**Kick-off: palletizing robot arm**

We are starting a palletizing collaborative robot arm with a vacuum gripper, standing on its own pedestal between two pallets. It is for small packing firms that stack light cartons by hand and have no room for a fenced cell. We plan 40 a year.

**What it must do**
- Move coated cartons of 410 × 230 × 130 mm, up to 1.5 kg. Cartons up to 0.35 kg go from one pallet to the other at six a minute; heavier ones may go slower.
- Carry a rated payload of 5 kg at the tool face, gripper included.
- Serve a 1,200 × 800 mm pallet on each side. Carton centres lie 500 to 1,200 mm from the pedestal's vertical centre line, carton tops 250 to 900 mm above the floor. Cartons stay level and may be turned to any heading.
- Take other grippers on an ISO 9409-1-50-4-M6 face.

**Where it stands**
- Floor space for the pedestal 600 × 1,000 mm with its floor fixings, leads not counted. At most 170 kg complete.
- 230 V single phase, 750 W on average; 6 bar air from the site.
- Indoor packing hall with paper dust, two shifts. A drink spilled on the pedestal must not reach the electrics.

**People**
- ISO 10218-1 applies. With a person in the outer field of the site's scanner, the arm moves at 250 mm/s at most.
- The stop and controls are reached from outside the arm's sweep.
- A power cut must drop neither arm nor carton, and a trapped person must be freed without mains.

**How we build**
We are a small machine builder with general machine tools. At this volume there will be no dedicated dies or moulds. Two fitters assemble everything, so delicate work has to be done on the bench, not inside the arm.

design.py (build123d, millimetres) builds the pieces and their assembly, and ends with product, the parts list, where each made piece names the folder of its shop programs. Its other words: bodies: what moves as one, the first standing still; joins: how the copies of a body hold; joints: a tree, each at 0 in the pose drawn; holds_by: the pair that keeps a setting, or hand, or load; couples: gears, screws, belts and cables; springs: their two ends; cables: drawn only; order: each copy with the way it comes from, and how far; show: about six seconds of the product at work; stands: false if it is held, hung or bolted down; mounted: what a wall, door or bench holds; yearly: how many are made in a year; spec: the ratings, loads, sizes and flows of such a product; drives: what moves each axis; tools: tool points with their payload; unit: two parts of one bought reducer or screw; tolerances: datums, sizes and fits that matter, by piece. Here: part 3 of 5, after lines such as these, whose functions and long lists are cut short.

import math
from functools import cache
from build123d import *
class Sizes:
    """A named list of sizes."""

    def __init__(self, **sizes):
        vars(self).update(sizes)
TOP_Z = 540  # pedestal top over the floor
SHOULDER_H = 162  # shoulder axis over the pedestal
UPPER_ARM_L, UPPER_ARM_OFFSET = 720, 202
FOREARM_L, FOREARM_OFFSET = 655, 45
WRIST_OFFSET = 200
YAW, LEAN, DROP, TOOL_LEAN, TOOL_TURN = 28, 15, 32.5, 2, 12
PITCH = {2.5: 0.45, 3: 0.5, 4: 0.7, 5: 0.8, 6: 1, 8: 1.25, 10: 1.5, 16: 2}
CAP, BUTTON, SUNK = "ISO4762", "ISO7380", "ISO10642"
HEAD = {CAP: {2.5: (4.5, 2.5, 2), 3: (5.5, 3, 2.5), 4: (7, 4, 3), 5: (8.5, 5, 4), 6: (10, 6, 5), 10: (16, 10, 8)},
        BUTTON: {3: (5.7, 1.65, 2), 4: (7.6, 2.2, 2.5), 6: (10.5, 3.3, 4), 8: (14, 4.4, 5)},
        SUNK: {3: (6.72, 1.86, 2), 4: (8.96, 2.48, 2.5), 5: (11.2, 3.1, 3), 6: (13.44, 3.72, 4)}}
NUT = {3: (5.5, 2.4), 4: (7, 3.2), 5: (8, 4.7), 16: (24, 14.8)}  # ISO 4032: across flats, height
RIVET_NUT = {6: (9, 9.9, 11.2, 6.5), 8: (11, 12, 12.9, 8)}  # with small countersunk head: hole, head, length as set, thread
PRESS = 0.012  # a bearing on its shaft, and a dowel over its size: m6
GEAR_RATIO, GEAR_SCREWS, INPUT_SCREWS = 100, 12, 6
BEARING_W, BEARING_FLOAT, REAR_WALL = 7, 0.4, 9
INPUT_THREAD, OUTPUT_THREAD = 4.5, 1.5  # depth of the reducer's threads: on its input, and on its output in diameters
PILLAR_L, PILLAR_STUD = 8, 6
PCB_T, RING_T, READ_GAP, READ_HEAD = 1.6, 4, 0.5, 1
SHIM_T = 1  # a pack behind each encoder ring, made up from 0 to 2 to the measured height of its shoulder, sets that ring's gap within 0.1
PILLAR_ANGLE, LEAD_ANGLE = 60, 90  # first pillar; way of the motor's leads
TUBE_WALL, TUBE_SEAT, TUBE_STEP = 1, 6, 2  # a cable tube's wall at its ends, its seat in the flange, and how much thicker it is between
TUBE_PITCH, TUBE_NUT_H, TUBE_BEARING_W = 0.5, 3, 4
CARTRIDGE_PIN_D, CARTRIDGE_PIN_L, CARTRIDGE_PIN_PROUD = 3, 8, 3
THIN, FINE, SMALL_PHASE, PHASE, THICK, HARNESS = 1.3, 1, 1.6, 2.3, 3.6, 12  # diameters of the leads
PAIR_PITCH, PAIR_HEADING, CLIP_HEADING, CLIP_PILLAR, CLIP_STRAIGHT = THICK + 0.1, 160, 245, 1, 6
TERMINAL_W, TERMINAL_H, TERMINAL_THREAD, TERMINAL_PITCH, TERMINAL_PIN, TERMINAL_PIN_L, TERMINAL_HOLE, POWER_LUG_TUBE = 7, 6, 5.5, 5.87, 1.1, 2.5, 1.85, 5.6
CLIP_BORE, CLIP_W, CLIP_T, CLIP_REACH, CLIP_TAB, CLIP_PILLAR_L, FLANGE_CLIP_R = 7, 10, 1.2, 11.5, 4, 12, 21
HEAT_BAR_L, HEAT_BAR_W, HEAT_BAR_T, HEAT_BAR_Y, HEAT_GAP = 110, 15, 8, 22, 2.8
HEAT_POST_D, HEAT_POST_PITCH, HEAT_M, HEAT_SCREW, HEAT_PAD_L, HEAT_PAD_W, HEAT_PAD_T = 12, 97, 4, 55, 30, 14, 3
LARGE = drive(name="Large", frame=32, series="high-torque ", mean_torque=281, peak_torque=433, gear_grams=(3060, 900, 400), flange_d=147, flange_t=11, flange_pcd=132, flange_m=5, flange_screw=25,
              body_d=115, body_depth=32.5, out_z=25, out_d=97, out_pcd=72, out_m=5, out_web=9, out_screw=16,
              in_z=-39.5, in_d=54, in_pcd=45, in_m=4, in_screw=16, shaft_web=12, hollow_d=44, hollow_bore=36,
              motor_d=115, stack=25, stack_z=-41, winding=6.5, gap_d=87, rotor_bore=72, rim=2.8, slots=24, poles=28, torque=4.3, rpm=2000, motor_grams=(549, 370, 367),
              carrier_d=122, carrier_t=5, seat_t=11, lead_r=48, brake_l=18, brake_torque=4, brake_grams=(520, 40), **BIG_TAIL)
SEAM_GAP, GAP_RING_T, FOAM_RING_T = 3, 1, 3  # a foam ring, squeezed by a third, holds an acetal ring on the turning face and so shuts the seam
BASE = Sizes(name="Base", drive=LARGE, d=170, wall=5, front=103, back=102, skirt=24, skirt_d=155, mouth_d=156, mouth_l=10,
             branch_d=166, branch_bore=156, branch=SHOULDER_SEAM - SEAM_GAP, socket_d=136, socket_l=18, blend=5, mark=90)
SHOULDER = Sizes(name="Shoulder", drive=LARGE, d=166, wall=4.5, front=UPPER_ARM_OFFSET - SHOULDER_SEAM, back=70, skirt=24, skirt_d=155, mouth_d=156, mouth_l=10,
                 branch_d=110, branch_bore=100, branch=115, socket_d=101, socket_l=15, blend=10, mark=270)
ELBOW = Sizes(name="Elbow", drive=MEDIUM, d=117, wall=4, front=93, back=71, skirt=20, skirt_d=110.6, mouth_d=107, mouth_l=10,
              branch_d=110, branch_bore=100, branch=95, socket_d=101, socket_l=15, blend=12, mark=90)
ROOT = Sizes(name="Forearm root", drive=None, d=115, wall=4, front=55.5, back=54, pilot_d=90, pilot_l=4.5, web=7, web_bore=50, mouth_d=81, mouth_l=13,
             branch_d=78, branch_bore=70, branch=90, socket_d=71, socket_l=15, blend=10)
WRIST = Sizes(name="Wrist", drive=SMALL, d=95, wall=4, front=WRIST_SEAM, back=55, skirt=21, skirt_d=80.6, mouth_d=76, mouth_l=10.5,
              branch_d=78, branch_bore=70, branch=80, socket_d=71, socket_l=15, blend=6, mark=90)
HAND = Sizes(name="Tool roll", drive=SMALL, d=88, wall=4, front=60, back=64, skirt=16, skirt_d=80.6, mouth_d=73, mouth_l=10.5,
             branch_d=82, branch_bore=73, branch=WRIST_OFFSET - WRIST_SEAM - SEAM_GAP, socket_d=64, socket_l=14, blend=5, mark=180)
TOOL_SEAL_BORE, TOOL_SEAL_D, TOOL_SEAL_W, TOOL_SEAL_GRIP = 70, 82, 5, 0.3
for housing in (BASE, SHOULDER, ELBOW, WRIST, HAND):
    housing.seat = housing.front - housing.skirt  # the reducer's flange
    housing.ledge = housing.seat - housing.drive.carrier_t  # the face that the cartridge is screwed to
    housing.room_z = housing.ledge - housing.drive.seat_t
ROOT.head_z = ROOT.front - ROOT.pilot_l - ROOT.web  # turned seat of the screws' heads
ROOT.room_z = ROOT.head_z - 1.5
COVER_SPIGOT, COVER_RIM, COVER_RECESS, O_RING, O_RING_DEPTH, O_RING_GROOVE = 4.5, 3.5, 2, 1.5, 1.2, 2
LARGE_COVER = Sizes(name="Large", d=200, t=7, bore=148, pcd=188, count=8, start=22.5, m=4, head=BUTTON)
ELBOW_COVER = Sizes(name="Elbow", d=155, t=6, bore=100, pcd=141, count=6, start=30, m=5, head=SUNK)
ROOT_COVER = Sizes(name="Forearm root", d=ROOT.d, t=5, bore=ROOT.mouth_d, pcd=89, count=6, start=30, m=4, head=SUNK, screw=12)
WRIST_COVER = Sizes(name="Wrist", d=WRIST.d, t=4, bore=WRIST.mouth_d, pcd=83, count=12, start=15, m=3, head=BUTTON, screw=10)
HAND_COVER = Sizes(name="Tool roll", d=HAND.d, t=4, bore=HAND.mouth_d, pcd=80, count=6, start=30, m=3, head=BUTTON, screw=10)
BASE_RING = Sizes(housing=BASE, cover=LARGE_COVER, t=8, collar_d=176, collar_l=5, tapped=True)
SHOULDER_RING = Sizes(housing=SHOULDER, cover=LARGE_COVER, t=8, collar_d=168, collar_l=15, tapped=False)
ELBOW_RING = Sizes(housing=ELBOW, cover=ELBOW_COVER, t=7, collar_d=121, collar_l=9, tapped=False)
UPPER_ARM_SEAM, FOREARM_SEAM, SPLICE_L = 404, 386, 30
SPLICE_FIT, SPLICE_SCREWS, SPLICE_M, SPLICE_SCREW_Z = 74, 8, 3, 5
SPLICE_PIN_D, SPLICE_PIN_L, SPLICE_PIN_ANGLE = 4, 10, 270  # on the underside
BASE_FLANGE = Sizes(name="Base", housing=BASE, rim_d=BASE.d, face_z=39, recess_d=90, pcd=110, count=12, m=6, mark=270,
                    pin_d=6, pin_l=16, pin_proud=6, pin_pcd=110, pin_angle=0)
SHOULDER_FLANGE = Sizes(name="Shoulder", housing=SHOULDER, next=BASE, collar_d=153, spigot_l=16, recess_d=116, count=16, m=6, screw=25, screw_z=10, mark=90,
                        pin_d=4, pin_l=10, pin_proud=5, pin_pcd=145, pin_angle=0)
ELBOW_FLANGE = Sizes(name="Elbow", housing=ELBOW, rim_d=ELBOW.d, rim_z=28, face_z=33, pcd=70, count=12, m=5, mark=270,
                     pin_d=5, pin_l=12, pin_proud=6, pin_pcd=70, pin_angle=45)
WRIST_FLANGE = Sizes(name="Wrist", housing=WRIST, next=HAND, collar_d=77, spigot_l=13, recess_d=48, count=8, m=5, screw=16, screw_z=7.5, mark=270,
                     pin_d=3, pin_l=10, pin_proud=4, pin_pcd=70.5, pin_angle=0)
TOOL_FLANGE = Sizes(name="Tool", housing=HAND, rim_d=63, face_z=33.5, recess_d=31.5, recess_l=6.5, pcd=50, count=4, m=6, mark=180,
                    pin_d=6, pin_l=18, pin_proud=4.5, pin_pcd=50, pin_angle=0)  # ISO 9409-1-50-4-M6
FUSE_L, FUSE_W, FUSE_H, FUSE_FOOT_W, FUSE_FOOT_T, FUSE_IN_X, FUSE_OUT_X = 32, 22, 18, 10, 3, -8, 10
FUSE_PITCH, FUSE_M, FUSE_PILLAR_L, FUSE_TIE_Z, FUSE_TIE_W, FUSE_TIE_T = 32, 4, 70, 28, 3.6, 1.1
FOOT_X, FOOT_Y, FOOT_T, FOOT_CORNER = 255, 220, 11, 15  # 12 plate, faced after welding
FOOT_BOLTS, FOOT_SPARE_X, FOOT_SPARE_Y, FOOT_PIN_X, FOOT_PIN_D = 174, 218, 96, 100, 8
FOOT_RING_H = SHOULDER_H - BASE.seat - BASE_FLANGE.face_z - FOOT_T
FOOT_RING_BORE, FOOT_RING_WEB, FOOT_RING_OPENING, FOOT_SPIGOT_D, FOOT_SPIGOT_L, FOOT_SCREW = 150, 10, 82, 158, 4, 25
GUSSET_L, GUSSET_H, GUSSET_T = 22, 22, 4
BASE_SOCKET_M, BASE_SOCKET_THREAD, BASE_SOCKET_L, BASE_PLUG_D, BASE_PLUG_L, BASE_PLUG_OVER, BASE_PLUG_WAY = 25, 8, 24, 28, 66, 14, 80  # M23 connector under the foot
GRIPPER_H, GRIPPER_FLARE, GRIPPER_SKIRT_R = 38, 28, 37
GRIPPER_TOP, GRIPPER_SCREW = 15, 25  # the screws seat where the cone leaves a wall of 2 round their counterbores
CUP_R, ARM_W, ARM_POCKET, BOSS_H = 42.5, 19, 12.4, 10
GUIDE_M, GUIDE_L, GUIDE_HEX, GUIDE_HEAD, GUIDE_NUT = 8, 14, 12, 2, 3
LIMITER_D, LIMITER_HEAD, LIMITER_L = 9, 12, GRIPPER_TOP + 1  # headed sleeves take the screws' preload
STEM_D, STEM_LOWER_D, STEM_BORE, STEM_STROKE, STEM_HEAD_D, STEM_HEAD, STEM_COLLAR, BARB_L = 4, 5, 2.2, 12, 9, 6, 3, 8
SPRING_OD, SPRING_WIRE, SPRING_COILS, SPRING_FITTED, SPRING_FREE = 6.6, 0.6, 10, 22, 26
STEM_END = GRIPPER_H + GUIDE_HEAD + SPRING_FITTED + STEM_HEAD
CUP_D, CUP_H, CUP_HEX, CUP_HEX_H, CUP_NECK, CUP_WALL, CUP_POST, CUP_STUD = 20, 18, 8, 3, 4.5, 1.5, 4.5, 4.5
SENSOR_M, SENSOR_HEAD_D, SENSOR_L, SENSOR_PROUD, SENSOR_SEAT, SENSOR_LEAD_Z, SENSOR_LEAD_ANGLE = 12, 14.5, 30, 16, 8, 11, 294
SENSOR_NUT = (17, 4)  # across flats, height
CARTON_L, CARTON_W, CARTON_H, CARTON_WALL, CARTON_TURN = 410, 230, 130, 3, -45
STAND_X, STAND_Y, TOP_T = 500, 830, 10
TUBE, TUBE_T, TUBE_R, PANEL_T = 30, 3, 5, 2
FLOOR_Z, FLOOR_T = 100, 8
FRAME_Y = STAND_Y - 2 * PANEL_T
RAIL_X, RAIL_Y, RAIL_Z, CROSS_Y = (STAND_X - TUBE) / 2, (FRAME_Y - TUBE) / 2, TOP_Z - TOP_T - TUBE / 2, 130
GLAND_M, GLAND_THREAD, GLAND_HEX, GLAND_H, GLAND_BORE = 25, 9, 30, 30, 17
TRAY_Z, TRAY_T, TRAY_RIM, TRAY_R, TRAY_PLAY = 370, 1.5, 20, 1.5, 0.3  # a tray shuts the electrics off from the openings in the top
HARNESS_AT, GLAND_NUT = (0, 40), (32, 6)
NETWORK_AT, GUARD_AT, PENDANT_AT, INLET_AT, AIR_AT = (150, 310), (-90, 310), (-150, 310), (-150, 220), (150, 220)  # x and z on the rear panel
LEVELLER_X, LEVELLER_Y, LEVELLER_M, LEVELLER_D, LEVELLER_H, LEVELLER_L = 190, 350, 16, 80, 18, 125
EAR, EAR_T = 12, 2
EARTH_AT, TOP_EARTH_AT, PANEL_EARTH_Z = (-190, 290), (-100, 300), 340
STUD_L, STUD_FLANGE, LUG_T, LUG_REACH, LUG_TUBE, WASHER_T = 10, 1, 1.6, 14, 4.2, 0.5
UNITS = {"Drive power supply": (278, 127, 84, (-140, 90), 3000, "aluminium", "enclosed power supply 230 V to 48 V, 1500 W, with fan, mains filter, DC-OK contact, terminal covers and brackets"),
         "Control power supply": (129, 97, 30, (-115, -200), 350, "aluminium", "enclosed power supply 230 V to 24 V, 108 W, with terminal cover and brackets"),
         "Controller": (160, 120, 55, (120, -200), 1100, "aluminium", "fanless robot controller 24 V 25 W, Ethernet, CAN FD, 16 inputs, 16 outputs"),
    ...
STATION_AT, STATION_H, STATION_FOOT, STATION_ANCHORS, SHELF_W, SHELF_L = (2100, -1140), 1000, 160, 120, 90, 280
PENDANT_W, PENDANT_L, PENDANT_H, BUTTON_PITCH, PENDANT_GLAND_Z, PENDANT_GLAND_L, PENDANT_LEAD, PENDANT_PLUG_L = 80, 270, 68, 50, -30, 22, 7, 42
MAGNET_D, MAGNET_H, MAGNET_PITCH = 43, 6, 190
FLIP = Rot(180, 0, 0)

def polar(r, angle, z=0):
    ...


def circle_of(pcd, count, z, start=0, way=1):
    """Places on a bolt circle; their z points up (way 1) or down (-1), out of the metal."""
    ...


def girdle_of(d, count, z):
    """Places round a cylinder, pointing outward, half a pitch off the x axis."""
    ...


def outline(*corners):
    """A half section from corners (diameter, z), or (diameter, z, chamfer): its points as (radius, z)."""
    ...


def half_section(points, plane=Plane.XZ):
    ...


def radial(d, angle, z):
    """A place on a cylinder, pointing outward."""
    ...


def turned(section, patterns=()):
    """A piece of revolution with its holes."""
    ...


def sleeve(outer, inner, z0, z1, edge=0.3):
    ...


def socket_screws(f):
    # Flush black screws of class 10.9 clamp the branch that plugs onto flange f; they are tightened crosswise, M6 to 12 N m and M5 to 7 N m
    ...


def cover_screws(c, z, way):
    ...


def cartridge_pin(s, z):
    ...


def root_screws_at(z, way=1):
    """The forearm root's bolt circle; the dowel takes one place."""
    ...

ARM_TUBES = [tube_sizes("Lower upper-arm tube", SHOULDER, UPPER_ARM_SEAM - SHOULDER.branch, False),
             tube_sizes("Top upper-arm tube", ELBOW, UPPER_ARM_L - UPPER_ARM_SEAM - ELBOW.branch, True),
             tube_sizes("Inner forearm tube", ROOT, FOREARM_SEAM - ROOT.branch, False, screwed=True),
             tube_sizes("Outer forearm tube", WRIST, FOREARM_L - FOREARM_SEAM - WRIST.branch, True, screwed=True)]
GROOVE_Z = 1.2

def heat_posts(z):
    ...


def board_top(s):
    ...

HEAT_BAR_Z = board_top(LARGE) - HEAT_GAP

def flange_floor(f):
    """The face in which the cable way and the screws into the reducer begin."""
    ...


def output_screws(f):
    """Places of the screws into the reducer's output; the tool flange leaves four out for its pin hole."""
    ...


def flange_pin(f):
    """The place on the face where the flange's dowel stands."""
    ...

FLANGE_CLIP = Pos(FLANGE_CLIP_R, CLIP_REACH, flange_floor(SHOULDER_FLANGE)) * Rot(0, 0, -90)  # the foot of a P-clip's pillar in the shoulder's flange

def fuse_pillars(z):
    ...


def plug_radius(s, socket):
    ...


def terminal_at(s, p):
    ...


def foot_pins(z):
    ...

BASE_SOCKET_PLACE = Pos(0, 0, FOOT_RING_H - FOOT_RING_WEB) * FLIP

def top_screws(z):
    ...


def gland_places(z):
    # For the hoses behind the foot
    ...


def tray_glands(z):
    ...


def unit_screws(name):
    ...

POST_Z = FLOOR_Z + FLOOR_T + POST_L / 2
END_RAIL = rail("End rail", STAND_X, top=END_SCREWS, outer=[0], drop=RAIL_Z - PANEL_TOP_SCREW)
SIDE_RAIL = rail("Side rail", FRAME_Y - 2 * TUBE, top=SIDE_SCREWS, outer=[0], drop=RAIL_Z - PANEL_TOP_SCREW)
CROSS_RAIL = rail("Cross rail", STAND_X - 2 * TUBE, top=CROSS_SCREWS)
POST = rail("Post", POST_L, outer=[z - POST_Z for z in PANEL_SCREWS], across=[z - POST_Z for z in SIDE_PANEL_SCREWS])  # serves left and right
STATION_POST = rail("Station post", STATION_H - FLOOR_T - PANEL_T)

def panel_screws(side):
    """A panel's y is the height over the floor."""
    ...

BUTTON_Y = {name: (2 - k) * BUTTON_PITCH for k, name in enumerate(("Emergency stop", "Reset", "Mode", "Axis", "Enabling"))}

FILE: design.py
def make_fuse_tie():
    """Round a pillar at the origin, and the pair that lies on its flat at -y."""
    flats = NUT[FUSE_M][0]
    loop = (flats / math.cos(math.radians(30)), flats + THICK, THICK / 2)
    with BuildPart() as tie:
        with BuildSketch():
            with Locations((0, flats / 2)):
                Rectangle(5, 5, align=(Align.CENTER, Align.MIN))  # its head
            with Locations((0, -THICK / 2)):
                RectangleRounded(loop[0] + 2 * FUSE_TIE_T, loop[1] + 2 * FUSE_TIE_T, loop[2] + FUSE_TIE_T)
                RectangleRounded(*loop, mode=Mode.SUBTRACT)
        extrude(amount=FUSE_TIE_W)
    return tie.part


# ======== Fasteners


@cache
def make_screw(standard, m, length):
    d, k, key = HEAD[standard][m]
    head = {CAP: [(m, 0), (d, 0), (d, k, m / 12), (0, k)], BUTTON: [(m, 0), (d, 0), (d, 0.15 * k), (0.8 * d, 0.65 * k), (1.2 * key, k), (0, k)], SUNK: [(m, -k), (d, 0), (0, 0)]}[standard]
    with BuildPart() as screw:
        revolve(half_section(outline((0, -length), (m, -length, m / 10), *head)), axis=Axis.Z)
        with BuildSketch(Plane.XY.offset(head[-1][1])):
            RegularPolygon(key / 2, 6, major_radius=False)
        extrude(amount=-0.6 * k, mode=Mode.SUBTRACT)
    return screw.part


def hexagon_nut(m, flats, height):
    with BuildPart() as nut:
        with BuildSketch():
            RegularPolygon(flats / 2, 6, major_radius=False)
            Circle(m / 2, mode=Mode.SUBTRACT)
        extrude(amount=height)
    return nut.part


@cache
def make_nut(m):
    return hexagon_nut(m, *NUT[m])


def make_toothed_washer():
    return sleeve(8, 4.3, 0, WASHER_T, 0.1)


def make_rivet_nut(m):
    # As set, flush in its countersink; the collar that it folds behind the wall is left out
    hole, head, length, thread = RIVET_NUT[m]
    return turned(outline((m, -length), (hole, -length, 0.4), (hole, (hole - head) / 2), (head, 0), (m + 1, 0), (m + 1, thread - length), (m, thread - length)))


@cache
def make_dowel(d, length):
    return turned(outline((0, 0), (d + PRESS, 0, 0.5), (d + PRESS, length, 0.5), (0, length)))


# ======== Where everything stands, in which body, and in which order it goes together


def sin(angle):
    return math.sin(math.radians(angle))


def cos(angle):
    return math.cos(math.radians(angle))


X, Y, Z = Vector(1, 0, 0), Vector(0, 1, 0), Vector(0, 0, 1)
ACROSS, AHEAD = Vector(cos(YAW), -sin(YAW), 0), Vector(-sin(YAW), -cos(YAW), 0)
ALONG_UPPER_ARM = AHEAD * sin(LEAN) + Z * cos(LEAN)
ALONG_FOREARM = AHEAD * cos(DROP) - Z * sin(DROP)
TOOL_UP = AHEAD * sin(TOOL_LEAN) + Z * cos(TOOL_LEAN)
BASE.plane = Plane(Z * (TOP_Z + SHOULDER_H), -ACROSS, -Z)
SHOULDER.plane = Plane(BASE.plane.origin - ACROSS * UPPER_ARM_OFFSET, ALONG_UPPER_ARM, ACROSS)
ELBOW.plane = Plane(SHOULDER.plane.origin + ALONG_UPPER_ARM * UPPER_ARM_L, -ALONG_UPPER_ARM, ACROSS)
ROOT.plane = Plane(ELBOW.plane.origin + ACROSS * (UPPER_ARM_OFFSET - FOREARM_OFFSET), ALONG_FOREARM, -ACROSS)
WRIST.plane = Plane(ROOT.plane.origin + ALONG_FOREARM * FOREARM_L, -ALONG_FOREARM, -ACROSS)
HAND.plane = Plane(WRIST.plane.origin - ACROSS * WRIST_OFFSET, ACROSS, -TOOL_UP)
GRIPPER_X = ACROSS * cos(TOOL_TURN) + TOOL_UP.cross(ACROSS) * sin(TOOL_TURN)


def axis(name, flange, holds, turns, output_x, moves, span, rated, peak, speed):
    """A joint: the bodies that hold its housing and its output flange, and the frames of its drive and of its output."""
    h = flange.housing
    seat = h.plane.offset(h.seat)
    return Sizes(name=name, flange=flange, housing=h, drive=h.drive, holds=holds, turns=turns, moves=moves, span=span, rated=rated, peak=peak, speed=speed,
                 plane=seat, seat=seat.location, output=Plane(seat.origin, output_x, seat.z_dir).location, way=seat.z_dir)


# Rated torques stay within each reducer's mean load limit, and within its motor's lasting torque at 65 % efficiency. Stretched out with 5 kg,
# the shoulder holds 210 N m, three quarters of its reducer's mean load limit, and has the rest of its peak for speeding up.
# The controller keeps the links off the pedestal and off each other; leaning back over the pedestal's rear edge, the upper arm has 109 of its 120 degrees.
# The safety controller bars the pedestal's space, the farther out the faster the arm nears it.
# It stores each joint's last angle, which the brake then keeps, and so tells +180 from -180 degrees after a power cut.
ELBOW_BEND = 90 + DROP - LEAN
J1 = axis("base", BASE_FLANGE, "base", "pedestal", X, "base", [-180, 180], 150, 330, 120)
J2 = axis("shoulder", SHOULDER_FLANGE, "upper arm", "base", Z, "upper arm", [-120 - LEAN, 120 - LEAN], 250, 380, 120)
J3 = axis("elbow", ELBOW_FLANGE, "upper arm", "forearm", ALONG_FOREARM, "forearm", [-160 - ELBOW_BEND, 160 - ELBOW_BEND], 90, 157, 120)
J4 = axis("wrist pitch", WRIST_FLANGE, "forearm", "wrist", TOOL_UP, "wrist", [-180, 180], 25, 54, 180)
J5 = axis("tool roll", TOOL_FLANGE, "wrist", "tool", GRIPPER_X, "tool", [-180, 180], 15, 35, 180)
AXES = [J1, J2, J3, J4, J5]
TOOL = J5.output * Pos(0, 0, TOOL_FLANGE.face_z)

# "glue" in the drives is a retaining compound; on the motor's encoder ring and on bearings the weak grade, which lets go under a puller.
PLACES, BODIES, PIECES, JOINS, ORDER = {}, {"pedestal": []}, {}, [], []
ALU, CAST_ALU, STEEL = "aluminium 6061-T6", "aluminium A356", "mild steel S235"
BLACK, ANODISED, WHITE = "#232227 paint", "#1a191e anodised", "#eeeaec paint"


def place(piece, entry, body, *places):
    """Sets copies of a piece down, and gives their names."""
    PIECES[piece] = entry
    before = len(PLACES.setdefault(piece, []))
    PLACES[piece] += places
    names = [f"{piece}-{before + k + 1}" for k in range(len(places))]
    BODIES.setdefault(body, []).extend(names)
    return names


def made(piece, material, finish, body, *places):
    return place(piece, {"folder": piece.lower().replace(" ", "_").replace("-", "_"), "material": material, "finish": finish}, body, *places)


def bought(name, material, finish, grams, *threads):
    return {"bought": name, "material": material, "finish": finish, "grams": grams, **({"threads": [t for group in threads for t in group]} if threads else {})}


def threads(places, d, depth, male=False, pitch=None):
    return [{"male": male, "d": d, "pitch": pitch or PITCH[d], "from": at.position, "to": (at * Pos(0, 0, -depth)).position} for at in places]


SCREWS = {}


def screws(piece, standard, m, length, body, frame, places, finish="blackened steel"):
    SCREWS[piece] = (standard, m, length)
    return place(piece, {"bought": f"{standard} M{m}x{length}", "finish": finish}, body, *[frame * at for at in places])


def join(how, firsts, seconds):
    JOINS.extend([a, b, how] for a in firsts for b in seconds)


def put(names, way=None, travel=60):
    return {"put": names, **({"from": way, "travel": travel} if way else {})}


def each(names, piece, travel=40):
    """One step for each screw, along its own axis."""
    return [put([n], Plane(PLACES[piece][int(n.rpartition("-")[2]) - 1]).z_dir, travel) for n in names]


def group(name, steps):
    ORDER.append({"group": name, "steps": steps})
    return ["@" + name]


def pillar(m, length):
    return bought(f"brass board pillar M{m} x {length} with {PILLAR_STUD} mm stud", "brass", "brass", round(m * m * length / 40, 1), threads([Pos()], m, PILLAR_STUD, True), threads([Pos(0, 0, length)], m, PILLAR_STUD))


def board_screws(body, frame, places):
    return screws("Board screw, thread lock", BUTTON, 3, 6, body, frame, places, "zinc steel")


def fit_clip(body, at):
    """The steps that set a pillar on a place, and that clamp the 48 V pair to it."""
    way, top = Plane(at).z_dir, at * Pos(0, 0, CLIP_PILLAR_L)
    clip = place("P-clip", bought(f"nylon P-clip {CLIP_BORE} mm, {CLIP_W} wide, M3", "PA6", "black plastic", 0.7), body, top)
    return [put(place("Clip pillar", pillar(3, CLIP_PILLAR_L), body, at), way, 130)], [put(clip, way, 130), put(board_screws(body, top, [Pos(0, 0, 2 * CLIP_T)]), way, 130)]


def fit_heat_bar(j):
    back, at = -j.way, j.seat * Pos(0, HEAT_BAR_Y, HEAT_BAR_Z) * FLIP
    posts = made("Heat post", ALU, "aluminium", j.holds, *[j.seat * post for post in heat_posts(j.drive.rear_z)])
    bar = made("Heat bar", ALU, "aluminium", j.holds, at)
    pad = place("Heat pad", bought(f"soft, insulating, self-adhesive thermal gap pad {HEAT_PAD_L} x {HEAT_PAD_W} x {HEAT_PAD_T}, 6 W/m K", "silicone rubber", "grey rubber", 4), j.holds, at)
    join("glue", pad, bar)
    return [put(posts, back, 130), put(group(j.name + " heat bar", [put(bar), put(pad, j.way, 10)]), back, 130),
            put(screws("Heat bar screw, thread lock", CAP, HEAT_M, HEAT_SCREW, j.holds, at, circle_of(HEAT_POST_PITCH, 2, HEAT_BAR_T)), back, 130)]


def fit_pole(j, p):
    """Gives a pole's terminal on a large board, and the steps that screw its lug on."""
    at = j.seat * Pos(terminal_at(j.drive, p) + Z * board_top(j.drive))
    terminal = place(f"{p.name} terminal", bought(f"board screw terminal M{p.m}, {TERMINAL_W} x {TERMINAL_W} x {TERMINAL_H}, four solder pins, 50 A", "brass", "tin", 2,
                                                  threads([Pos(0, 0, TERMINAL_H)], p.m, TERMINAL_THREAD)), j.holds, at * FLIP)
    seat = at * Rot(0, 0, p.heading + 180) * FLIP * Pos(0, 0, TERMINAL_H)
    lug = place(f"{p.name} lug", bought(f"crimp ring terminal 4 mm2, M{p.m}, with a shrunk sleeve", "copper, tinned", "tin", 1.6), j.holds, seat)
    return terminal, [put(lug, -j.way, 130), put(screws(f"{p.name} terminal screw, thread lock", BUTTON, p.m, 6, j.holds, seat, [Pos(0, 0, LUG_T)], "zinc steel"), -j.way, 130)]

def fit_drive(j):
    """The parts of a joint's drive. Its cartridge is built on the bench; gives the steps that fit it into the housing, and keeps those that connect its 48 V pair."""
    s, f, n, spins, out, back = j.drive, j.flange, j.drive.name, j.name + " rotor", j.way, -j.way
    gear = f"strain wave reducer, {s.series}hollow shaft unit size {s.frame}, {GEAR_RATIO} to 1, {s.mean_torque} N m mean load limit, {s.peak_torque} N m peak, with crossed roller output bearing, flange {s.flange_d}"
    motor = f"frameless torque motor {s.motor_d} x {s.stack}, bore {s.rotor_bore}, {s.torque} N m, wound for {s.rpm} rpm at 48 V"
    brake = f"slim spring-applied brake {s.brake_torque} N m, 24 V, {s.brake_d} x {s.brake_l}, for a hollow shaft of {s.tail_d}"
    bearing = f"ball bearing {s.bearing}-2RS, {s.tail_d} x {s.bearing_d} x {BEARING_W}, clearance C3"
    case = place(f"{n} reducer housing", bought(gear, "alloy steel", "grey steel", s.gear_grams[0]), j.holds, j.seat)
    j.gear_output = place(f"{n} reducer output", bought(gear, "bearing steel", "bright steel", s.gear_grams[1], threads(circle_of(s.out_pcd, GEAR_SCREWS, s.out_z), s.out_m, OUTPUT_THREAD * s.out_m)), j.turns, j.output)
    j.gear_input = place(f"{n} wave generator", bought(gear, "alloy steel", "bright steel", s.gear_grams[2], threads(circle_of(s.in_pcd, INPUT_SCREWS, s.in_z, 0, -1), s.in_m, INPUT_THREAD)), spins, j.seat)
    shaft = made(f"{n} rotor shaft", "alloy steel 42CrMo4", "bright steel", spins, j.seat)
    shaft_screws = screws(f"{n} rotor screw, thread lock", CAP, s.in_m, s.in_screw, spins, j.seat, circle_of(s.in_pcd, INPUT_SCREWS, s.disc_z, 0, -1))
    j.rotor = place(f"{n} motor rotor", bought(motor, "steel ring with neodymium magnets", "nickel", s.motor_grams[2]), spins, j.seat)
    j.stator = place(f"{n} motor stator", bought(motor, "laminated silicon steel", "steel", s.motor_grams[0]), j.holds, j.seat)
    windings = place(f"{n} motor windings", bought(motor, "copper, potted", "copper", s.motor_grams[1]), j.holds, j.seat)
    at_bearing = j.seat * Pos(0, 0, s.floor_z - BEARING_W)
    inner = place(f"Bearing {s.bearing} inner ring", bought(bearing, "bearing steel", "bright steel", round(s.tail_d / 3)), spins, at_bearing)
    outer = place(f"Bearing {s.bearing} outer ring", bought(bearing, "bearing steel", "bright steel", round(s.tail_d / 1.8)), j.holds, at_bearing)
    tube_bearing, at_bearing = f"ball bearing {s.tube_bearing}-ZZ, {s.journal_d} x {s.tube_bearing_d} x {TUBE_BEARING_W}, clearance C3", j.seat * Pos(0, 0, s.tube_bearing_z)
    tube_inner = place(f"Bearing {s.tube_bearing} inner ring", bought(tube_bearing, "bearing steel", "bright steel", s.journal_d / 10), j.turns, at_bearing)
    tube_outer = place(f"Bearing {s.tube_bearing} outer ring", bought(tube_bearing, "bearing steel", "bright steel", s.journal_d / 5 - 0.5), spins, at_bearing)
    carrier = made(f"{n} motor carrier", ALU, "aluminium", j.holds, j.seat)
    carrier_pin = place("Cartridge dowel", {"bought": f"ISO2338 {CARTRIDGE_PIN_D}x{CARTRIDGE_PIN_L}"}, j.holds, j.seat * cartridge_pin(s, CARTRIDGE_PIN_PROUD - CARTRIDGE_PIN_L - s.carrier_t)[0])
    magnet = place(f"{n} brake", bought(brake, "steel", "zinc steel", s.brake_grams[0], threads(circle_of(s.pillar_pcd, 3, s.brake_z, PILLAR_ANGLE, -1), 3, PILLAR_STUD + 1)), j.holds, j.seat)
    disc = place(f"{n} brake disc", bought(brake, "steel with friction lining", "grey steel", s.brake_grams[1]), spins, j.seat)
    brake_screws = screws(f"{s.board} brake screw, thread lock", CAP, s.brake_m, s.brake_screw, j.holds, j.seat, circle_of(s.pillar_pcd, 3, s.rear_z - s.brake_grip, 0, -1))
    pillars = [place("Pillar", pillar(3, PILLAR_L), j.holds, *[j.seat * at for at in circle_of(s.pillar_pcd, 3, z, PILLAR_ANGLE, -1)]) for z in (s.brake_z, s.reader_z - PCB_T)]
    motor_ring = place(f"{n} motor encoder ring", bought(f"absolute magnetic encoder ring {s.ring_d} x {s.ring_seat}, 17 bit", "stainless steel 430", "black magnetic rim on steel", s.ring_d // 2), spins, j.seat)
    output_ring = place(f"{n} output encoder ring", bought(f"absolute magnetic encoder ring {s.ring_d} x {s.tube_d}, 20 bit", "stainless steel 430", "black magnetic rim on steel", s.ring_d // 2), j.turns, j.output)
    motor_shim, output_shim = [place(f"{s.board} {side} shim", bought(f"pack of shim rings DIN 988, {bore} x {outer}, {SHIM_T} thick as a rule", "steel", "bright steel", round((outer ** 2 - bore ** 2) / 160, 1)), body, at)
                               for side, outer, bore, body, at in (("motor", s.motor_shim_d, s.ring_seat, spins, j.seat * Pos(0, 0, s.shaft_end + RING_T)),
                                                                   ("output", s.output_shim_d, s.tube_d, j.turns, j.output * Pos(0, 0, s.output_ring_z)))]
    ring_nut = place(f"{s.board} encoder nut, thread lock", bought(f"slotted round nut M{s.tube_d} x {TUBE_PITCH}, {s.nut_d} x {TUBE_NUT_H}", "brass", "brass", s.nut_d / 7.5,
                                                                   threads([Pos(0, 0, TUBE_NUT_H)], s.tube_d, TUBE_NUT_H, False, TUBE_PITCH)), j.turns, j.output * Pos(0, 0, s.output_ring_z - RING_T - TUBE_NUT_H))
    reader = place(f"{n} encoder reader", bought(f"safety-rated dual absolute magnetic encoder reader {s.brake_d}, two heads for each ring, 3.3 V, SPI with signed frames", "FR4", "blue plastic", s.brake_d // 5), j.holds, j.seat)
    j.board = made(f"{s.board} driver board", "FR4", "green", j.holds, j.seat * Pos(0, 0, s.board_z) * FLIP)
    plugs = [name for socket, p in s.plugs.items()
             for name in place(p.name, bought(p.sold_as, "PA6", p.finish, p.grams), j.holds, j.seat * Rot(0, 0, s.angles[socket]) * Pos(plug_radius(s, socket), 0, board_top(s)) * FLIP)]
    on_pillars, on_board, j.wiring = circle_of(s.pillar_pcd, 3, board_top(s), PILLAR_ANGLE, -1), [], []
    if s.poles_48v:
        on_board, clamping = fit_clip(j.holds, j.seat * Pos(on_pillars.pop(CLIP_PILLAR).position) * Rot(0, 0, CLIP_HEADING + 90) * FLIP)
        for terminal, steps in [fit_pole(j, p) for p in s.poles_48v]:
            plugs += terminal
            j.wiring += steps
        j.wiring += clamping
    on_board += [put(board_screws(j.holds, j.seat, on_pillars), back, 130), *(fit_heat_bar(j) if s is LARGE else [])]
    gear_screws = screws(f"{n} reducer screw, thread lock", CAP, s.flange_m, s.flange_screw, j.holds, j.seat, circle_of(s.flange_pcd, GEAR_SCREWS, s.flange_t, 15))
    j.output_flange = made("Tool flange" if f is TOOL_FLANGE else f"{f.name} output flange", ALU, ANODISED, j.turns, j.output)
    tube = made(f"{n} cable tube", ALU, "aluminium", j.turns, j.output)
    flange_screws = screws(f"{n} output screw, thread lock", CAP, s.out_m, s.out_screw, j.turns, j.output, output_screws(f))
    pin = place(f"{f.name} dowel", {"bought": f"ISO2338 {f.pin_d}x{f.pin_l}"}, j.turns, j.output * flange_pin(f) * Pos(0, 0, f.pin_proud - f.pin_l))
    # The tool's dowel is only a light fit in the standard's H7 hole, and is shut in between reducer and gripper
    for how, firsts, seconds in (("glue", j.rotor + motor_ring, shaft), ("press", inner + tube_outer, shaft), ("glue", j.stator + outer, carrier), ("glue", tube, j.output_flange),
                                 ("press", pin, j.output_flange), ("press", carrier_pin, [f"{f.housing.name} housing-1"]), ("solder", plugs, j.board)):
        join(how, firsts, seconds)
    spindle = group(j.name + " shaft", [put(shaft), put(tube_inner + tube_outer, out, 20)])
    gearing = group(j.name + " gear", [put(case + j.gear_output + j.gear_input), put(spindle, back, 20), put(shaft_screws, back, 80), put(j.rotor, back, 90), put(inner + outer, back, 50)])
    cartridge = group(j.name + " cartridge", [put(carrier), put(j.stator + windings, out, 90), put(gearing, out, 130), put(magnet + disc, back, 40), put(brake_screws, back, 40),
                                              put(motor_shim, back, 20), put(motor_ring, back, 20), put(pillars[0], back, 20), put(reader, back, 20), put(pillars[1], back, 20)])
    board = group(j.name + " board", [put(j.board), put(plugs, back, 20)])
    front, on_flange, after = [put(carrier_pin, out, 40), put(cartridge, out, 160), put(gear_screws, out, 60)], [put(j.output_flange), put(tube, back, 20), put(pin, out, 30)], []
    rear = [put(output_shim, back, 130), put(output_ring, back, 130), put(ring_nut, back, 130)]
    if f is TOOL_FLANGE:
        seal = place("Tool roll seal", bought(f"slim rotary lip seal {TOOL_SEAL_BORE} x {TOOL_SEAL_D} x {TOOL_SEAL_W}, greased", "rubber NBR", "black rubber", 9), j.holds, j.seat * Pos(0, 0, f.housing.skirt - TOOL_SEAL_W))
        join("press", seal, [f"{f.housing.name} housing-1"])
        front.append(put(seal, out, 20))
    else:
        ring = made(f"{f.name} gap ring", "acetal (POM)", "black plastic", j.turns, j.output * Pos(0, 0, f.housing.skirt))
        foam = made(f"{f.name} foam ring", "foam", "black rubber", j.turns, j.output * Pos(0, 0, f.housing.skirt + GAP_RING_T))
        grommet = bought(f"push-in cable grommet for a {s.tube_d - 2 * TUBE_WALL} bore", "rubber NBR", "black rubber", 0.6)
        mouth, end = [place(f"{s.board} tube grommet", grommet, j.turns, j.output * at) for at in (Pos(0, 0, flange_floor(f)), Pos(0, 0, s.tube_end) * FLIP)]
        join("press", mouth, j.output_flange)
        join("press", end, tube)
        on_flange.append(put(mouth, out, 20))
        rear.append(put(end, back, 130))
        if hasattr(f, "next"):
            after = [put(ring, out, 30), put(foam, out, 30)]
        else:
            on_flange += [put(foam, back, 170), put(ring, back, 170)]
    return [*front, put(group(j.name + " output", on_flange), out, 180), put(flange_screws, out, 40), *after, *rear, put(board, back, 130), *on_board]


def fit_cover(h, c, body, screw, length, finish, ring=None):
    """Gives the steps that bond a housing's cover ring, and those that close its cover."""
    back, first = -h.plane.z_dir, []
    frame = h.plane.location * Pos(0, 0, -h.back - (ring.t + ring.collar_l if ring else 0))
    cover = made(f"{c.name} cover", ALU, BLACK, body, frame)
    seal = place(f"{c.name} cover O-ring", {"bought": f"ORING {math.floor(c.bore - 2 * O_RING_DEPTH)}x{O_RING}"}, body, frame * Pos(0, 0, GROOVE_Z + O_RING_GROOVE / 2))
    closing = [put(group(h.name.lower() + " cover", [put(cover), put(seal, -back, 10)]), back, 30),
               put(screws(screw, c.head, c.m, length, body, frame, cover_screws(c, -c.t, -1), finish), back, 40)]
    if ring:
        collar = made(f"{h.name} cover ring", ALU, BLACK, body, frame)
        join("glue", collar, [f"{h.name} housing-1"])
        first.append(put(collar, back, 30))
        if not ring.tapped:
            spots = cover_screws(c, ring.t, 1)
            nuts = place(f"{h.name} cover nut", {"bought": f"ISO4032 M{c.m}", "finish": "zinc steel"}, body, *[frame * at for at in spots])
            closing += [{"put": [nut], "path": [-back * 8, h.plane.from_local_coords(polar(50, c.start + 360 * k / c.count)) - h.plane.origin]} for k, nut in enumerate(nuts)]
    return first, closing


def casting(h, body):
    return made(f"{h.name} housing", CAST_ALU, BLACK, body, h.plane.location)


def link(body, first, last, tubes, seam):
    """Two tubes between two housings, TIG welded in a jig; the seats of the drives are finished after that. The forearm's splice is bonded, pinned and screwed after coating."""
    along, start = first.plane.x_dir, first.plane.origin
    frames = [Plane(start + along * at, ACROSS, along).location for at in (first.branch, seam, seam + tubes[1].length)]
    ends, lengths = [casting(h, body) for h in (first, last)], [made(t.name, ALU, BLACK, body, frame) for t, frame in zip(tubes, frames)]

    def butt_weld(frame, one, other):
        backing = made(f"{body.capitalize()} backing sleeve", ALU, "aluminium", body, frame)
        join("weld", one, other)
        join("weld", backing, one + other)
        return backing

    near = [put(lengths[0]), put(butt_weld(frames[0], ends[0], lengths[0]), -along, 30), put(ends[0], -along, 30)]
    far = put(group(f"{body} outer half", [put(lengths[1]), put(butt_weld(frames[2], ends[1], lengths[1]), along, 30), put(ends[1], along, 30)]), along, 50)
    if not tubes[0].screwed:
        return [*near, put(butt_weld(frames[1], *lengths), along, 30), far]
    ring, name = made("Splice ring", ALU, "aluminium", body, frames[1] * Pos(0, 0, SPLICE_SCREW_Z)), "Splice screw, thread lock"
    pin = place("Splice dowel", {"bought": f"ISO2338 {SPLICE_PIN_D}x{SPLICE_PIN_L}"}, body, frames[1] * radial(tubes[1].d - 2 * SPLICE_PIN_L, SPLICE_PIN_ANGLE, SPLICE_SCREW_Z))
    join("glue", lengths[0], lengths[1] + ring)
    join("press", pin, ring)
    return [*near, put(ring, along, 50), far, *each(pin, "Splice dowel", 20),
            *each(screws(name, BUTTON, SPLICE_M, 10, body, frames[1], girdle_of(tubes[1].d, SPLICE_SCREWS, SPLICE_SCREW_Z), "zinc steel"), name, 20)]


def fit_socket(f, body):
    name = f"{f.name} radial screw, thread lock"
    return each(screws(name, SUNK, f.m, f.screw, body, f.next.plane.location, socket_screws(f)), name, 25)


# Foot: plate, ring and gussets, TIG welded; underside, seat and pilot are milled after that, and then it is drilled; the arm's harness ends in the socket under it
FOOT = Pos(0, 0, TOP_Z + FOOT_T)
foot_plate, foot_ring = made("Foot plate", ALU, BLACK, "pedestal", Pos(0, 0, TOP_Z)), made("Foot ring", ALU, BLACK, "pedestal", FOOT)
gussets = made("Gusset", ALU, BLACK, "pedestal", *[FOOT * Rot(0, 0, 45 + 90 * k) * Pos(BASE.d / 2, GUSSET_T / 2) * Rot(90, 0, 0) for k in range(4)])
join("weld", foot_ring, foot_plate)
join("weld", gussets, foot_ring + foot_plate)
CONNECTOR = "M23 hybrid connector, four power contacts of 30 A, two to a pole, and four signal contacts, with a quarter-turn lock, sealed to IP67 when mated"
BASE_SOCKET = FOOT * BASE_SOCKET_PLACE
PIECES["Foot ring"]["threads"] = threads([BASE_SOCKET_PLACE], BASE_SOCKET_M, BASE_SOCKET_THREAD, pitch=1.5)
base_socket = place("Base socket", bought(f"panel socket of an {CONNECTOR}", "brass", "nickel", 70, threads([Pos()], BASE_SOCKET_M, BASE_SOCKET_THREAD, True, 1.5), threads([Pos(0, 0, BASE_SOCKET_L)], 23, BASE_PLUG_OVER, True, 1)), "pedestal", BASE_SOCKET)
base_plug = place("Base plug", bought(f"cable plug of an {CONNECTOR}", "brass", "nickel", 130, threads([Pos()], 23, BASE_PLUG_OVER, False, 1)), "pedestal", BASE_SOCKET * Pos(0, 0, BASE_SOCKET_L))
foot = group("foot", [put(foot_plate), put(foot_ring, Z, 20), put(gussets, Z, 50), put(base_socket, -Z, 30)])

# Base
base_housing = casting(BASE, "base")
base_ring, base_cover = fit_cover(BASE, LARGE_COVER, "base", "Base cover screw, thread lock", 16, "blackened steel", BASE_RING)
foot_screws = screws("Foot screw, thread lock", CAP, BASE_FLANGE.m, FOOT_SCREW, "pedestal", FOOT, circle_of(BASE_FLANGE.pcd, BASE_FLANGE.count, FOOT_RING_H - FOOT_RING_WEB, 15, -1))
base = group("base", [put(base_housing), *base_ring, *fit_drive(J1)])

# Upper arm
shoulder_ring, shoulder_cover = fit_cover(SHOULDER, LARGE_COVER, "upper arm", "Shoulder cover screw, thread lock", 20, "zinc steel", SHOULDER_RING)
elbow_ring, elbow_cover = fit_cover(ELBOW, ELBOW_COVER, "upper arm", "Elbow cover screw, thread lock", 20, "zinc steel", ELBOW_RING)
upper_arm = group("upper arm", [*link("upper arm", SHOULDER, ELBOW, ARM_TUBES[:2], UPPER_ARM_SEAM), *shoulder_ring, *elbow_ring, *fit_drive(J2), *fit_drive(J3),
                                *[step for steps in fit_clip("base", J2.output * FLANGE_CLIP) for step in steps]])
# Base and upper arm are joined on the bench before the foot goes on, while a driver reaches all round the shoulder
lower_arm = group("base with upper arm", [put(base), put(upper_arm, -ACROSS, 60), *fit_socket(SHOULDER_FLANGE, "base"), put(foot, -Z, 30), put(foot_screws, -Z, 70)])

# Forearm
forearm = group("forearm", [*link("forearm", ROOT, WRIST, ARM_TUBES[2:], FOREARM_SEAM), *fit_drive(J4)])
root_screws = screws("Forearm root screw, thread lock", CAP, ELBOW_FLANGE.m, 16, "forearm", ROOT.plane.location, root_screws_at(ROOT.head_z, -1))
FUSE = J3.output * Pos(0, 0, ELBOW_FLANGE.face_z + FUSE_PILLAR_L)
fuse_posts = place("Fuse pillar", pillar(FUSE_M, FUSE_PILLAR_L), "forearm", *[J3.output * Pos(at.position) for at in fuse_pillars(0)])
fuse_tie = place("Fuse cable tie", bought(f"cable tie {FUSE_TIE_W} x 100", "PA6", "black plastic", 0.3), "forearm", J3.output * Pos(fuse_pillars(FUSE_TIE_Z)[0].position))
join("tie", fuse_tie, fuse_posts[:1])
fuses = [put(fuse_posts, ACROSS, 130), {"put": fuse_tie, "in_place": "tied"},
         put(place("Wrist fuse", bought("two blade fuses 5 A, 58 V, in a block with screw terminals and a return bar", "PA6", "black plastic", 24), "forearm", FUSE), ACROSS, 60),
         put(screws("Fuse screw, thread lock", BUTTON, FUSE_M, 8, "forearm", FUSE, circle_of(FUSE_PITCH, 2, FUSE_FOOT_T, 90), "zinc steel"), ACROSS, 60)]
root_cover = fit_cover(ROOT, ROOT_COVER, "forearm", "Forearm root cover screw, thread lock", ROOT_COVER.screw, "zinc steel")[1]
wrist_cover = fit_cover(WRIST, WRIST_COVER, "forearm", "Wrist cover screw, thread lock", WRIST_COVER.screw, "zinc steel")[1]

# Tool roll
hand = group("tool roll", [put(casting(HAND, "wrist")), *fit_drive(J5)])
hand_cover = fit_cover(HAND, HAND_COVER, "wrist", "Tool roll cover screw, thread lock", HAND_COVER.screw, "blackened steel")[1]

# Gripper. The arm's 5 kg are rated at the tool flange; these four cups are for light, coated cartons, and hold 14.5 N each at 0.8 bar below the air.
# A carton is picked within 3 mm of its middle. From its mass and the vacuum sensor's reading the controller limits the moves, and a stop's ramp of 0.6 s, so that the worst cup
# keeps a factor of 2: 0.4 kg goes at full speed, and 2 kg, the most, at 0.6 m/s and 1 m/s2, with 7.1 N on that cup. A flow-limiting valve in each port keeps the vacuum if one cup lifts.
STEMS = [TOOL * Rot(0, 0, 90 * k) * Pos(CUP_R, 0) for k in range(4)]
COMPENSATOR = f"level compensator M{GUIDE_M}x1, {STEM_STROKE} mm stroke, spring {SPRING_WIRE} x {SPRING_OD} x {SPRING_FREE} free with {SPRING_COILS} coils, M5 port, barb for 6 x 4 hose"
CUP = f"clear silicone bellows cup for cartons, {CUP_D} x {CUP_H}, on an M5 nipple, 11 N at 0.6 bar"
gripper_body = made("Gripper body", "PA12", "black plastic", "tool", TOOL)
limiters = place("Compression limiter", bought(f"headed, knurled heat-set compression limiter M{TOOL_FLANGE.m}, {LIMITER_D} x {LIMITER_L}", "brass", "brass", 4.4), "tool", *[TOOL * at for at in circle_of(TOOL_FLANGE.pcd, TOOL_FLANGE.count, 0, 45)])
join("press", limiters, gripper_body)
steps = [put(gripper_body), put(limiters, -TOOL_UP, 45)]
for k, at in enumerate(STEMS):
    body = f"stem {k + 1}"
    stem_parts = (place("Stem guide", bought(COMPENSATOR, "brass", "nickel", 9, threads([Pos(0, 0, GRIPPER_H)], GUIDE_M, GUIDE_L, True, 1)), "tool", at)
                  + place("Cup stem", bought(COMPENSATOR, "stainless steel 303", "bright steel", 7, threads([Pos(0, 0, STEM_END)], 5, CUP_STUD + 0.7)), body, at)
                  + place("Stem spring", bought(COMPENSATOR, "stainless steel 304", "bright steel", 0.5), "tool", at * Pos(0, 0, GRIPPER_H + GUIDE_HEAD)))
    cup_parts = (place("Suction cup fitting", bought(CUP, "brass", "nickel", 2.2, threads([Pos()], 5, CUP_STUD, True)), body, at * Pos(0, 0, STEM_END))
                 + place("Suction cup", {**bought(CUP, "silicone rubber", "translucent white", 1.2), "flexible": True}, body, at * Pos(0, 0, STEM_END)))
    nut = place("Stem guide nut", bought(f"thin brass nut M{GUIDE_M}x1", "brass", "nickel", 1.8, threads([Pos(0, 0, GUIDE_NUT)], GUIDE_M, GUIDE_NUT, False, 1)), "tool", at * Pos(0, 0, GRIPPER_H - BOSS_H - GUIDE_NUT))
    steps += [put(nut, TOOL_UP, 40), put(stem_parts, -TOOL_UP, 40), put(cup_parts, -TOOL_UP, 15)]
sensor = place("Carton sensor", bought("diffuse optical sensor M12, 24 V, PNP", "PBT", "black plastic", 15, threads([Pos(0, 0, GRIPPER_H)], SENSOR_M, SENSOR_L - SENSOR_PROUD, True, 1)), "tool", TOOL)
sensor_nut = place("Carton sensor nut", bought(f"thin brass nut M{SENSOR_M}x1", "brass", "nickel", 4, threads([Pos(0, 0, SENSOR_NUT[1])], SENSOR_M, SENSOR_NUT[1], False, 1)),
                   "tool", TOOL * Pos(0, 0, GRIPPER_H - SENSOR_SEAT - SENSOR_NUT[1]))
gripper = group("gripper", [*steps, put(sensor_nut, TOOL_UP, 40), put(sensor, -TOOL_UP, 30)])
gripper_screws = screws("Gripper screw, thread lock", CAP, TOOL_FLANGE.m, GRIPPER_SCREW, "tool", TOOL, circle_of(TOOL_FLANGE.pcd, TOOL_FLANGE.count, LIMITER_L, 45))
CUP_LIP = STEM_END + CUP_HEX_H + CUP_H
# The carton hangs on the cups; it is listed with the tool
carton = place("Carton", {**bought(f"carton {CARTON_L} x {CARTON_W} x {CARTON_H}", "card", "#2b292d paint", 400), "prop": True}, "tool", TOOL * Pos(0, 0, CUP_LIP) * Rot(0, 0, CARTON_TURN))

# Pedestal: the frame is MIG welded and coated, then takes its rivet nuts
DECK = FLOOR_Z + FLOOR_T
floor_plate = made("Floor plate", STEEL, BLACK, "pedestal", Pos(0, 0, FLOOR_Z))
posts = made("Post", STEEL, BLACK, "pedestal", *[Rot(0, 0, turn) * Pos(i * RAIL_X, -RAIL_Y, POST_Z) * Rot(0, -90, 0) for turn in (0, 180) for i in (-1, 1)])
end_rails = made("End rail", STEEL, BLACK, "pedestal", *[Rot(0, 0, turn) * Pos(0, -RAIL_Y, RAIL_Z) for turn in (0, 180)])
side_rails = made("Side rail", STEEL, BLACK, "pedestal", *[Rot(0, 0, turn) * Pos(0, -RAIL_X, RAIL_Z) for turn in (90, 270)])
cross_rails = made("Cross rail", STEEL, BLACK, "pedestal", *[Pos(0, j * CROSS_Y, RAIL_Z) for j in (-1, 1)])
tray = made("Drip tray", "steel DC01", BLACK, "pedestal", Pos(0, 0, TRAY_Z))  # seal welded round the posts
join("weld", posts, floor_plate + tray)
join("weld", posts[:2], end_rails[:1])
join("weld", posts[2:], end_rails[1:])
join("weld", side_rails, end_rails + cross_rails)


def rivet_nuts(m, places):
    """Sets rivet nuts of one size into the frame tubes that lie behind those places."""
    piece, (_, _, length, thread) = f"Rivet nut M{m}", RIVET_NUT[m]
    entry = bought(f"blind rivet nut M{m}, small countersunk head, set flush in {TUBE_T} mm steel", "steel", "zinc steel", 5.3 if m == 8 else 3.4, threads([Pos(0, 0, thread - length)], m, thread))
    nuts = place(piece, entry, "pedestal", *places)
    tubes = [(f"{r.name}-{k + 1}", frame * hole) for r in (POST, END_RAIL, SIDE_RAIL, CROSS_RAIL) for k, frame in enumerate(PLACES[r.name]) for p in r.holes for hole in p.places]
    for nut, at in zip(nuts, places):
        join("crimp", [nut], [tube for tube, hole in tubes if (hole.position - at.position).length < 0.1])
    return put(nuts, Plane(places[0]).z_dir, 20)


LUGS = []


def ring_terminal(at, way):
    """The steps that lay an earth lead's terminal and its toothed washer on a place."""
    return [put(place("Ring terminal", bought("bare ring terminal 2.5 mm2, M4", "copper, tinned", "tin", 1.2), "pedestal", at), way, 20),
            put(place("Toothed washer", bought("toothed lock washer DIN 6797 A M4", "spring steel", "zinc steel", 0.1), "pedestal", at * Pos(0, 0, LUG_T)), way, 20)]


def earth_stud(sheet, at):
    """A sheet's own earth stud: welded on before the coat and masked, with terminal, washer and nut."""
    way, seat = Plane(at).z_dir, at * Pos(0, 0, STUD_FLANGE)
    stud = place("Earth stud", bought(f"weld stud M4 x {STUD_L}, ISO 13918 PT, steel 4.8, copper plated", STEEL, "copper plated steel", 0.9, threads([Pos(0, 0, STUD_L)], 4, STUD_L - 2, True)), "pedestal", at)
    join("weld", stud, sheet)
    LUGS.append(seat)
    return [put(stud, way, 20), *ring_terminal(seat, way), put(place("Earth nut", {"bought": "ISO4032 M4", "finish": "zinc steel"}, "pedestal", seat * Pos(0, 0, LUG_T + WASHER_T)), way, 20)]


WALLS = [(side, Rot(0, 0, turn) * Pos(0, -across / 2) * Rot(90, 0, 0)) for side, turn, across in (("Front", 0, FRAME_Y), ("Side", 90, STAND_X), ("Side", 270, STAND_X), ("Rear", 180, FRAME_Y))]
GLAND = bought(f"cable gland M{GLAND_M} x 1.5 with a slit multi-hole insert, nylon", "PA6", "black plastic", 19, threads([Pos()], GLAND_M, GLAND_THREAD, True, 1.5))
GLAND_LOCK = bought(f"gland lock nut M{GLAND_M} x 1.5, nylon", "PA6", "black plastic", 3, threads([Pos(0, 0, GLAND_NUT[1])], GLAND_M, GLAND_NUT[1], False, 1.5))
steps = [put(floor_plate), put(posts, Z, 20), put(tray, Z, 160), put(end_rails, Z, 20), put(side_rails, Z, 40), put(cross_rails, Z, 40), rivet_nuts(8, top_screws(TOP_Z - TOP_T)),
         *[rivet_nuts(6, [frame * at for at in panel_screws(side)]) for side, frame in WALLS]]

# Feet: each is set by the nut under the floor plate, and locked by the one on it
LEVELLERS = [Pos(i * LEVELLER_X, j * LEVELLER_Y) * Rot(0, 0, 90 - 90 * j) for i in (-1, 1) for j in (-1, 1)]
feet = place("Levelling foot", bought(f"levelling foot M{LEVELLER_M}, {LEVELLER_L} high, base {LEVELLER_D}, with anchor lug", "steel", "zinc steel", 560,
                                      threads([Pos(0, 0, LEVELLER_L)], LEVELLER_M, LEVELLER_L - LEVELLER_H, True)), "pedestal", *LEVELLERS)
low_nuts, high_nuts = [place("Levelling nut", {"bought": f"ISO4032 M{LEVELLER_M}"}, "pedestal", *[at * Pos(0, 0, z) for at in LEVELLERS]) for z in (FLOOR_Z - NUT[LEVELLER_M][1], DECK)]
steps += [*[put(group(f"levelling foot {k + 1}", [put([feet[k]]), put([low_nuts[k]], Z, 50)]), -Z, 40) for k in range(4)], put(high_nuts, Z, 30)]

for name, (length, width, height, at, grams, case, sold_as) in UNITS.items():
    frame = Pos(*at, DECK)
    unit = place(name, bought(sold_as, case, "grey plastic" if case == "PA6" else case, grams), "pedestal", frame)
    steps += [{"put": unit, "path": [Z * 130, (Y if at[1] > 0 else -Y) * 700]},
              put(screws("Unit screw", CAP, 4, 10, "pedestal", frame * Pos(0, 0, EAR_T), unit_screws(name), "zinc steel"), Z, 130)]

EARTH = Pos(*EARTH_AT, DECK) * Rot(0, 0, 30)  # the coat is masked here and under the earth terminals
steps += [*ring_terminal(EARTH, Z), put(screws("Earth screw", CAP, 4, 10, "pedestal", EARTH, [Pos(0, 0, LUG_T + WASHER_T)], "zinc steel"), Z, 20),
          put(place("Cable gland", GLAND, "pedestal", *tray_glands(TRAY_Z + TRAY_T)), Z, 20), put(place("Gland nut", GLAND_LOCK, "pedestal", *tray_glands(TRAY_Z - GLAND_NUT[1])), -Z, 20)]

top_plate = made("Top plate", STEEL, BLACK, "pedestal", Pos(0, 0, TOP_Z - TOP_T))
PIECES["Top plate"]["threads"] = threads(gland_places(TOP_T), GLAND_M, TOP_T, pitch=1.5)
foot_dowels = place("Foot dowel", {"bought": f"ISO2338 {FOOT_PIN_D}x20"}, "pedestal", *foot_pins(TOP_Z - TOP_T))
glands = place("Cable gland", GLAND, "pedestal", *[at * FLIP for at in gland_places(TOP_Z - TOP_T)])
join("press", foot_dowels, top_plate)
top = group("top plate", [put(top_plate), *earth_stud(top_plate, Pos(*TOP_EARTH_AT, TOP_Z - TOP_T) * FLIP), put(foot_dowels, Z, 30), put(glands, -Z, 20)])
steps += [put(top, Z, 60), put(screws("Top plate screw, thread lock", BUTTON, 8, 25, "pedestal", Pos(), top_screws(TOP_Z), "zinc steel"), Z, 40)]

REAR = WALLS[-1][1] * Pos(0, 0, PANEL_T)
NETWORK, GUARD, PENDANT_SOCKET, AIR = [REAR * Pos(*at) for at in (NETWORK_AT, GUARD_AT, PENDANT_AT, AIR_AT)]
PENDANT = Pos(*STATION_AT, STATION_H + MAGNET_H + PENDANT_H)
STOP, RESET, MODE, AXIS, ENABLING = [PENDANT * Pos(0, y) for y in BUTTON_Y.values()]


def emergency_stop():
    """A button for a 22 mm hole: from the front, with its ring nut and its contacts from behind."""
    sold_as = "latching mushroom emergency stop for a 22 mm hole, two NC contacts 24 V 3 A"
    front = (place("Emergency stop body", bought(sold_as, "PA6", "yellow plastic", 14, threads([Pos()], 22, 14, True, 1.5)), "pedestal", STOP)
             + place("Emergency stop head", bought(sold_as, "PA6", "red plastic", 14), "stop button", STOP))
    return [put(front, Z, 30), put(place("Emergency stop nut", bought(sold_as, "PA6", "grey plastic", 4, threads([Pos(0, 0, -PANEL_T)], 22, 6, False, 1.5)), "pedestal", STOP), -Z, 30),
            put(place("Emergency stop contacts", bought(sold_as, "PA6", "grey plastic", 28), "pedestal", STOP), -Z, 20)]


def control(name, part, sold_as, at, material, finish, grams):
    """A button or selector for a 22 mm hole; its moving part is a body of its own."""
    front = (place(f"{name} barrel", bought(sold_as, "pa66", "black plastic", 12, threads([Pos(0, 0, -1)], 22, 13, True, 1.5)), "pedestal", at)
             + place(f"{name} {part}", bought(sold_as, material, finish, grams), f"{name.lower()} {part}", at))
    nut = place(f"{name} nut", bought(sold_as, "pa66", "grey plastic", 3, threads([Pos(0, 0, -PANEL_T)], 22, 5, False, 1.5)), "pedestal", at)
    contacts = place(f"{name} contacts", bought(sold_as, "pa66", "grey plastic", 19 if at is RESET else 31), "pedestal", at)
    join("snap", contacts, front[:1])
    return [put(front, Z, 30), put(nut, -Z, 30), put(contacts, -Z, 20)]


# Station: foot, post and shelf are MIG welded, and anchored to the floor. The pendant comes off its shelf, and its lead reaches the arm
station_foot = made("Station foot", STEEL, BLACK, "pedestal", Pos(*STATION_AT))
station_post = made("Station post", STEEL, BLACK, "pedestal", Pos(*STATION_AT, FLOOR_T + STATION_POST.length / 2) * Rot(0, -90, 0))
shelf = made("Station shelf", "steel DC01", BLACK, "pedestal", Pos(*STATION_AT, STATION_H - PANEL_T))
join("weld", station_post, station_foot + shelf)
CASE = f"control station case for five 22 mm buttons, {PENDANT_W} x {PENDANT_L} x {PENDANT_H}, IP65, with lid and cable gland"
pendant_box, pendant_lid = [place(f"Pendant {part}", bought(CASE, "PC", finish, grams), "pedestal", PENDANT) for part, finish, grams in (("box", "grey plastic", 215), ("lid", "yellow plastic", 47))]
magnets = place("Pendant magnet", bought(f"self-adhesive pot magnet {MAGNET_D} x {MAGNET_H}, 40 N", "neodymium magnet in a steel pot", "nickel", 30), "pedestal",
                *[Pos(*STATION_AT, STATION_H) * Pos(0, j * MAGNET_PITCH / 2) for j in (-1, 1)])
join("glue", magnets, pendant_box)
join("magnet", magnets, shelf)
buttons = group("pendant lid", [put(pendant_lid), *emergency_stop(),
                                *control("Reset", "button", "industrial push button 22 mm, momentary, flush, 1 NO", RESET, "pc", "blue plastic", 2.5),
                                *control("Mode", "key", "panel key switch 22 mm, 3 positions, maintained, 2 NO, key comes out in the middle", MODE, "zinc alloy", "chrome", 24),
                                *control("Axis", "knob", "panel selector switch 22 mm, 5 positions, maintained, coded on 3 contacts", AXIS, "pa66", "black plastic", 6),
                                *control("Enabling", "button", "three-position enabling switch 22 mm, off-on-off, two channels, IEC 60947-5-8", ENABLING, "pc", "black plastic", 2.5)])
station = group("station", [put(station_foot), put(station_post, Z, 20), put(shelf, Z, 20), put(group("pendant", [put(pendant_box), put(magnets, -Z, 20), put(buttons, Z, 70)]), Z, 20)])
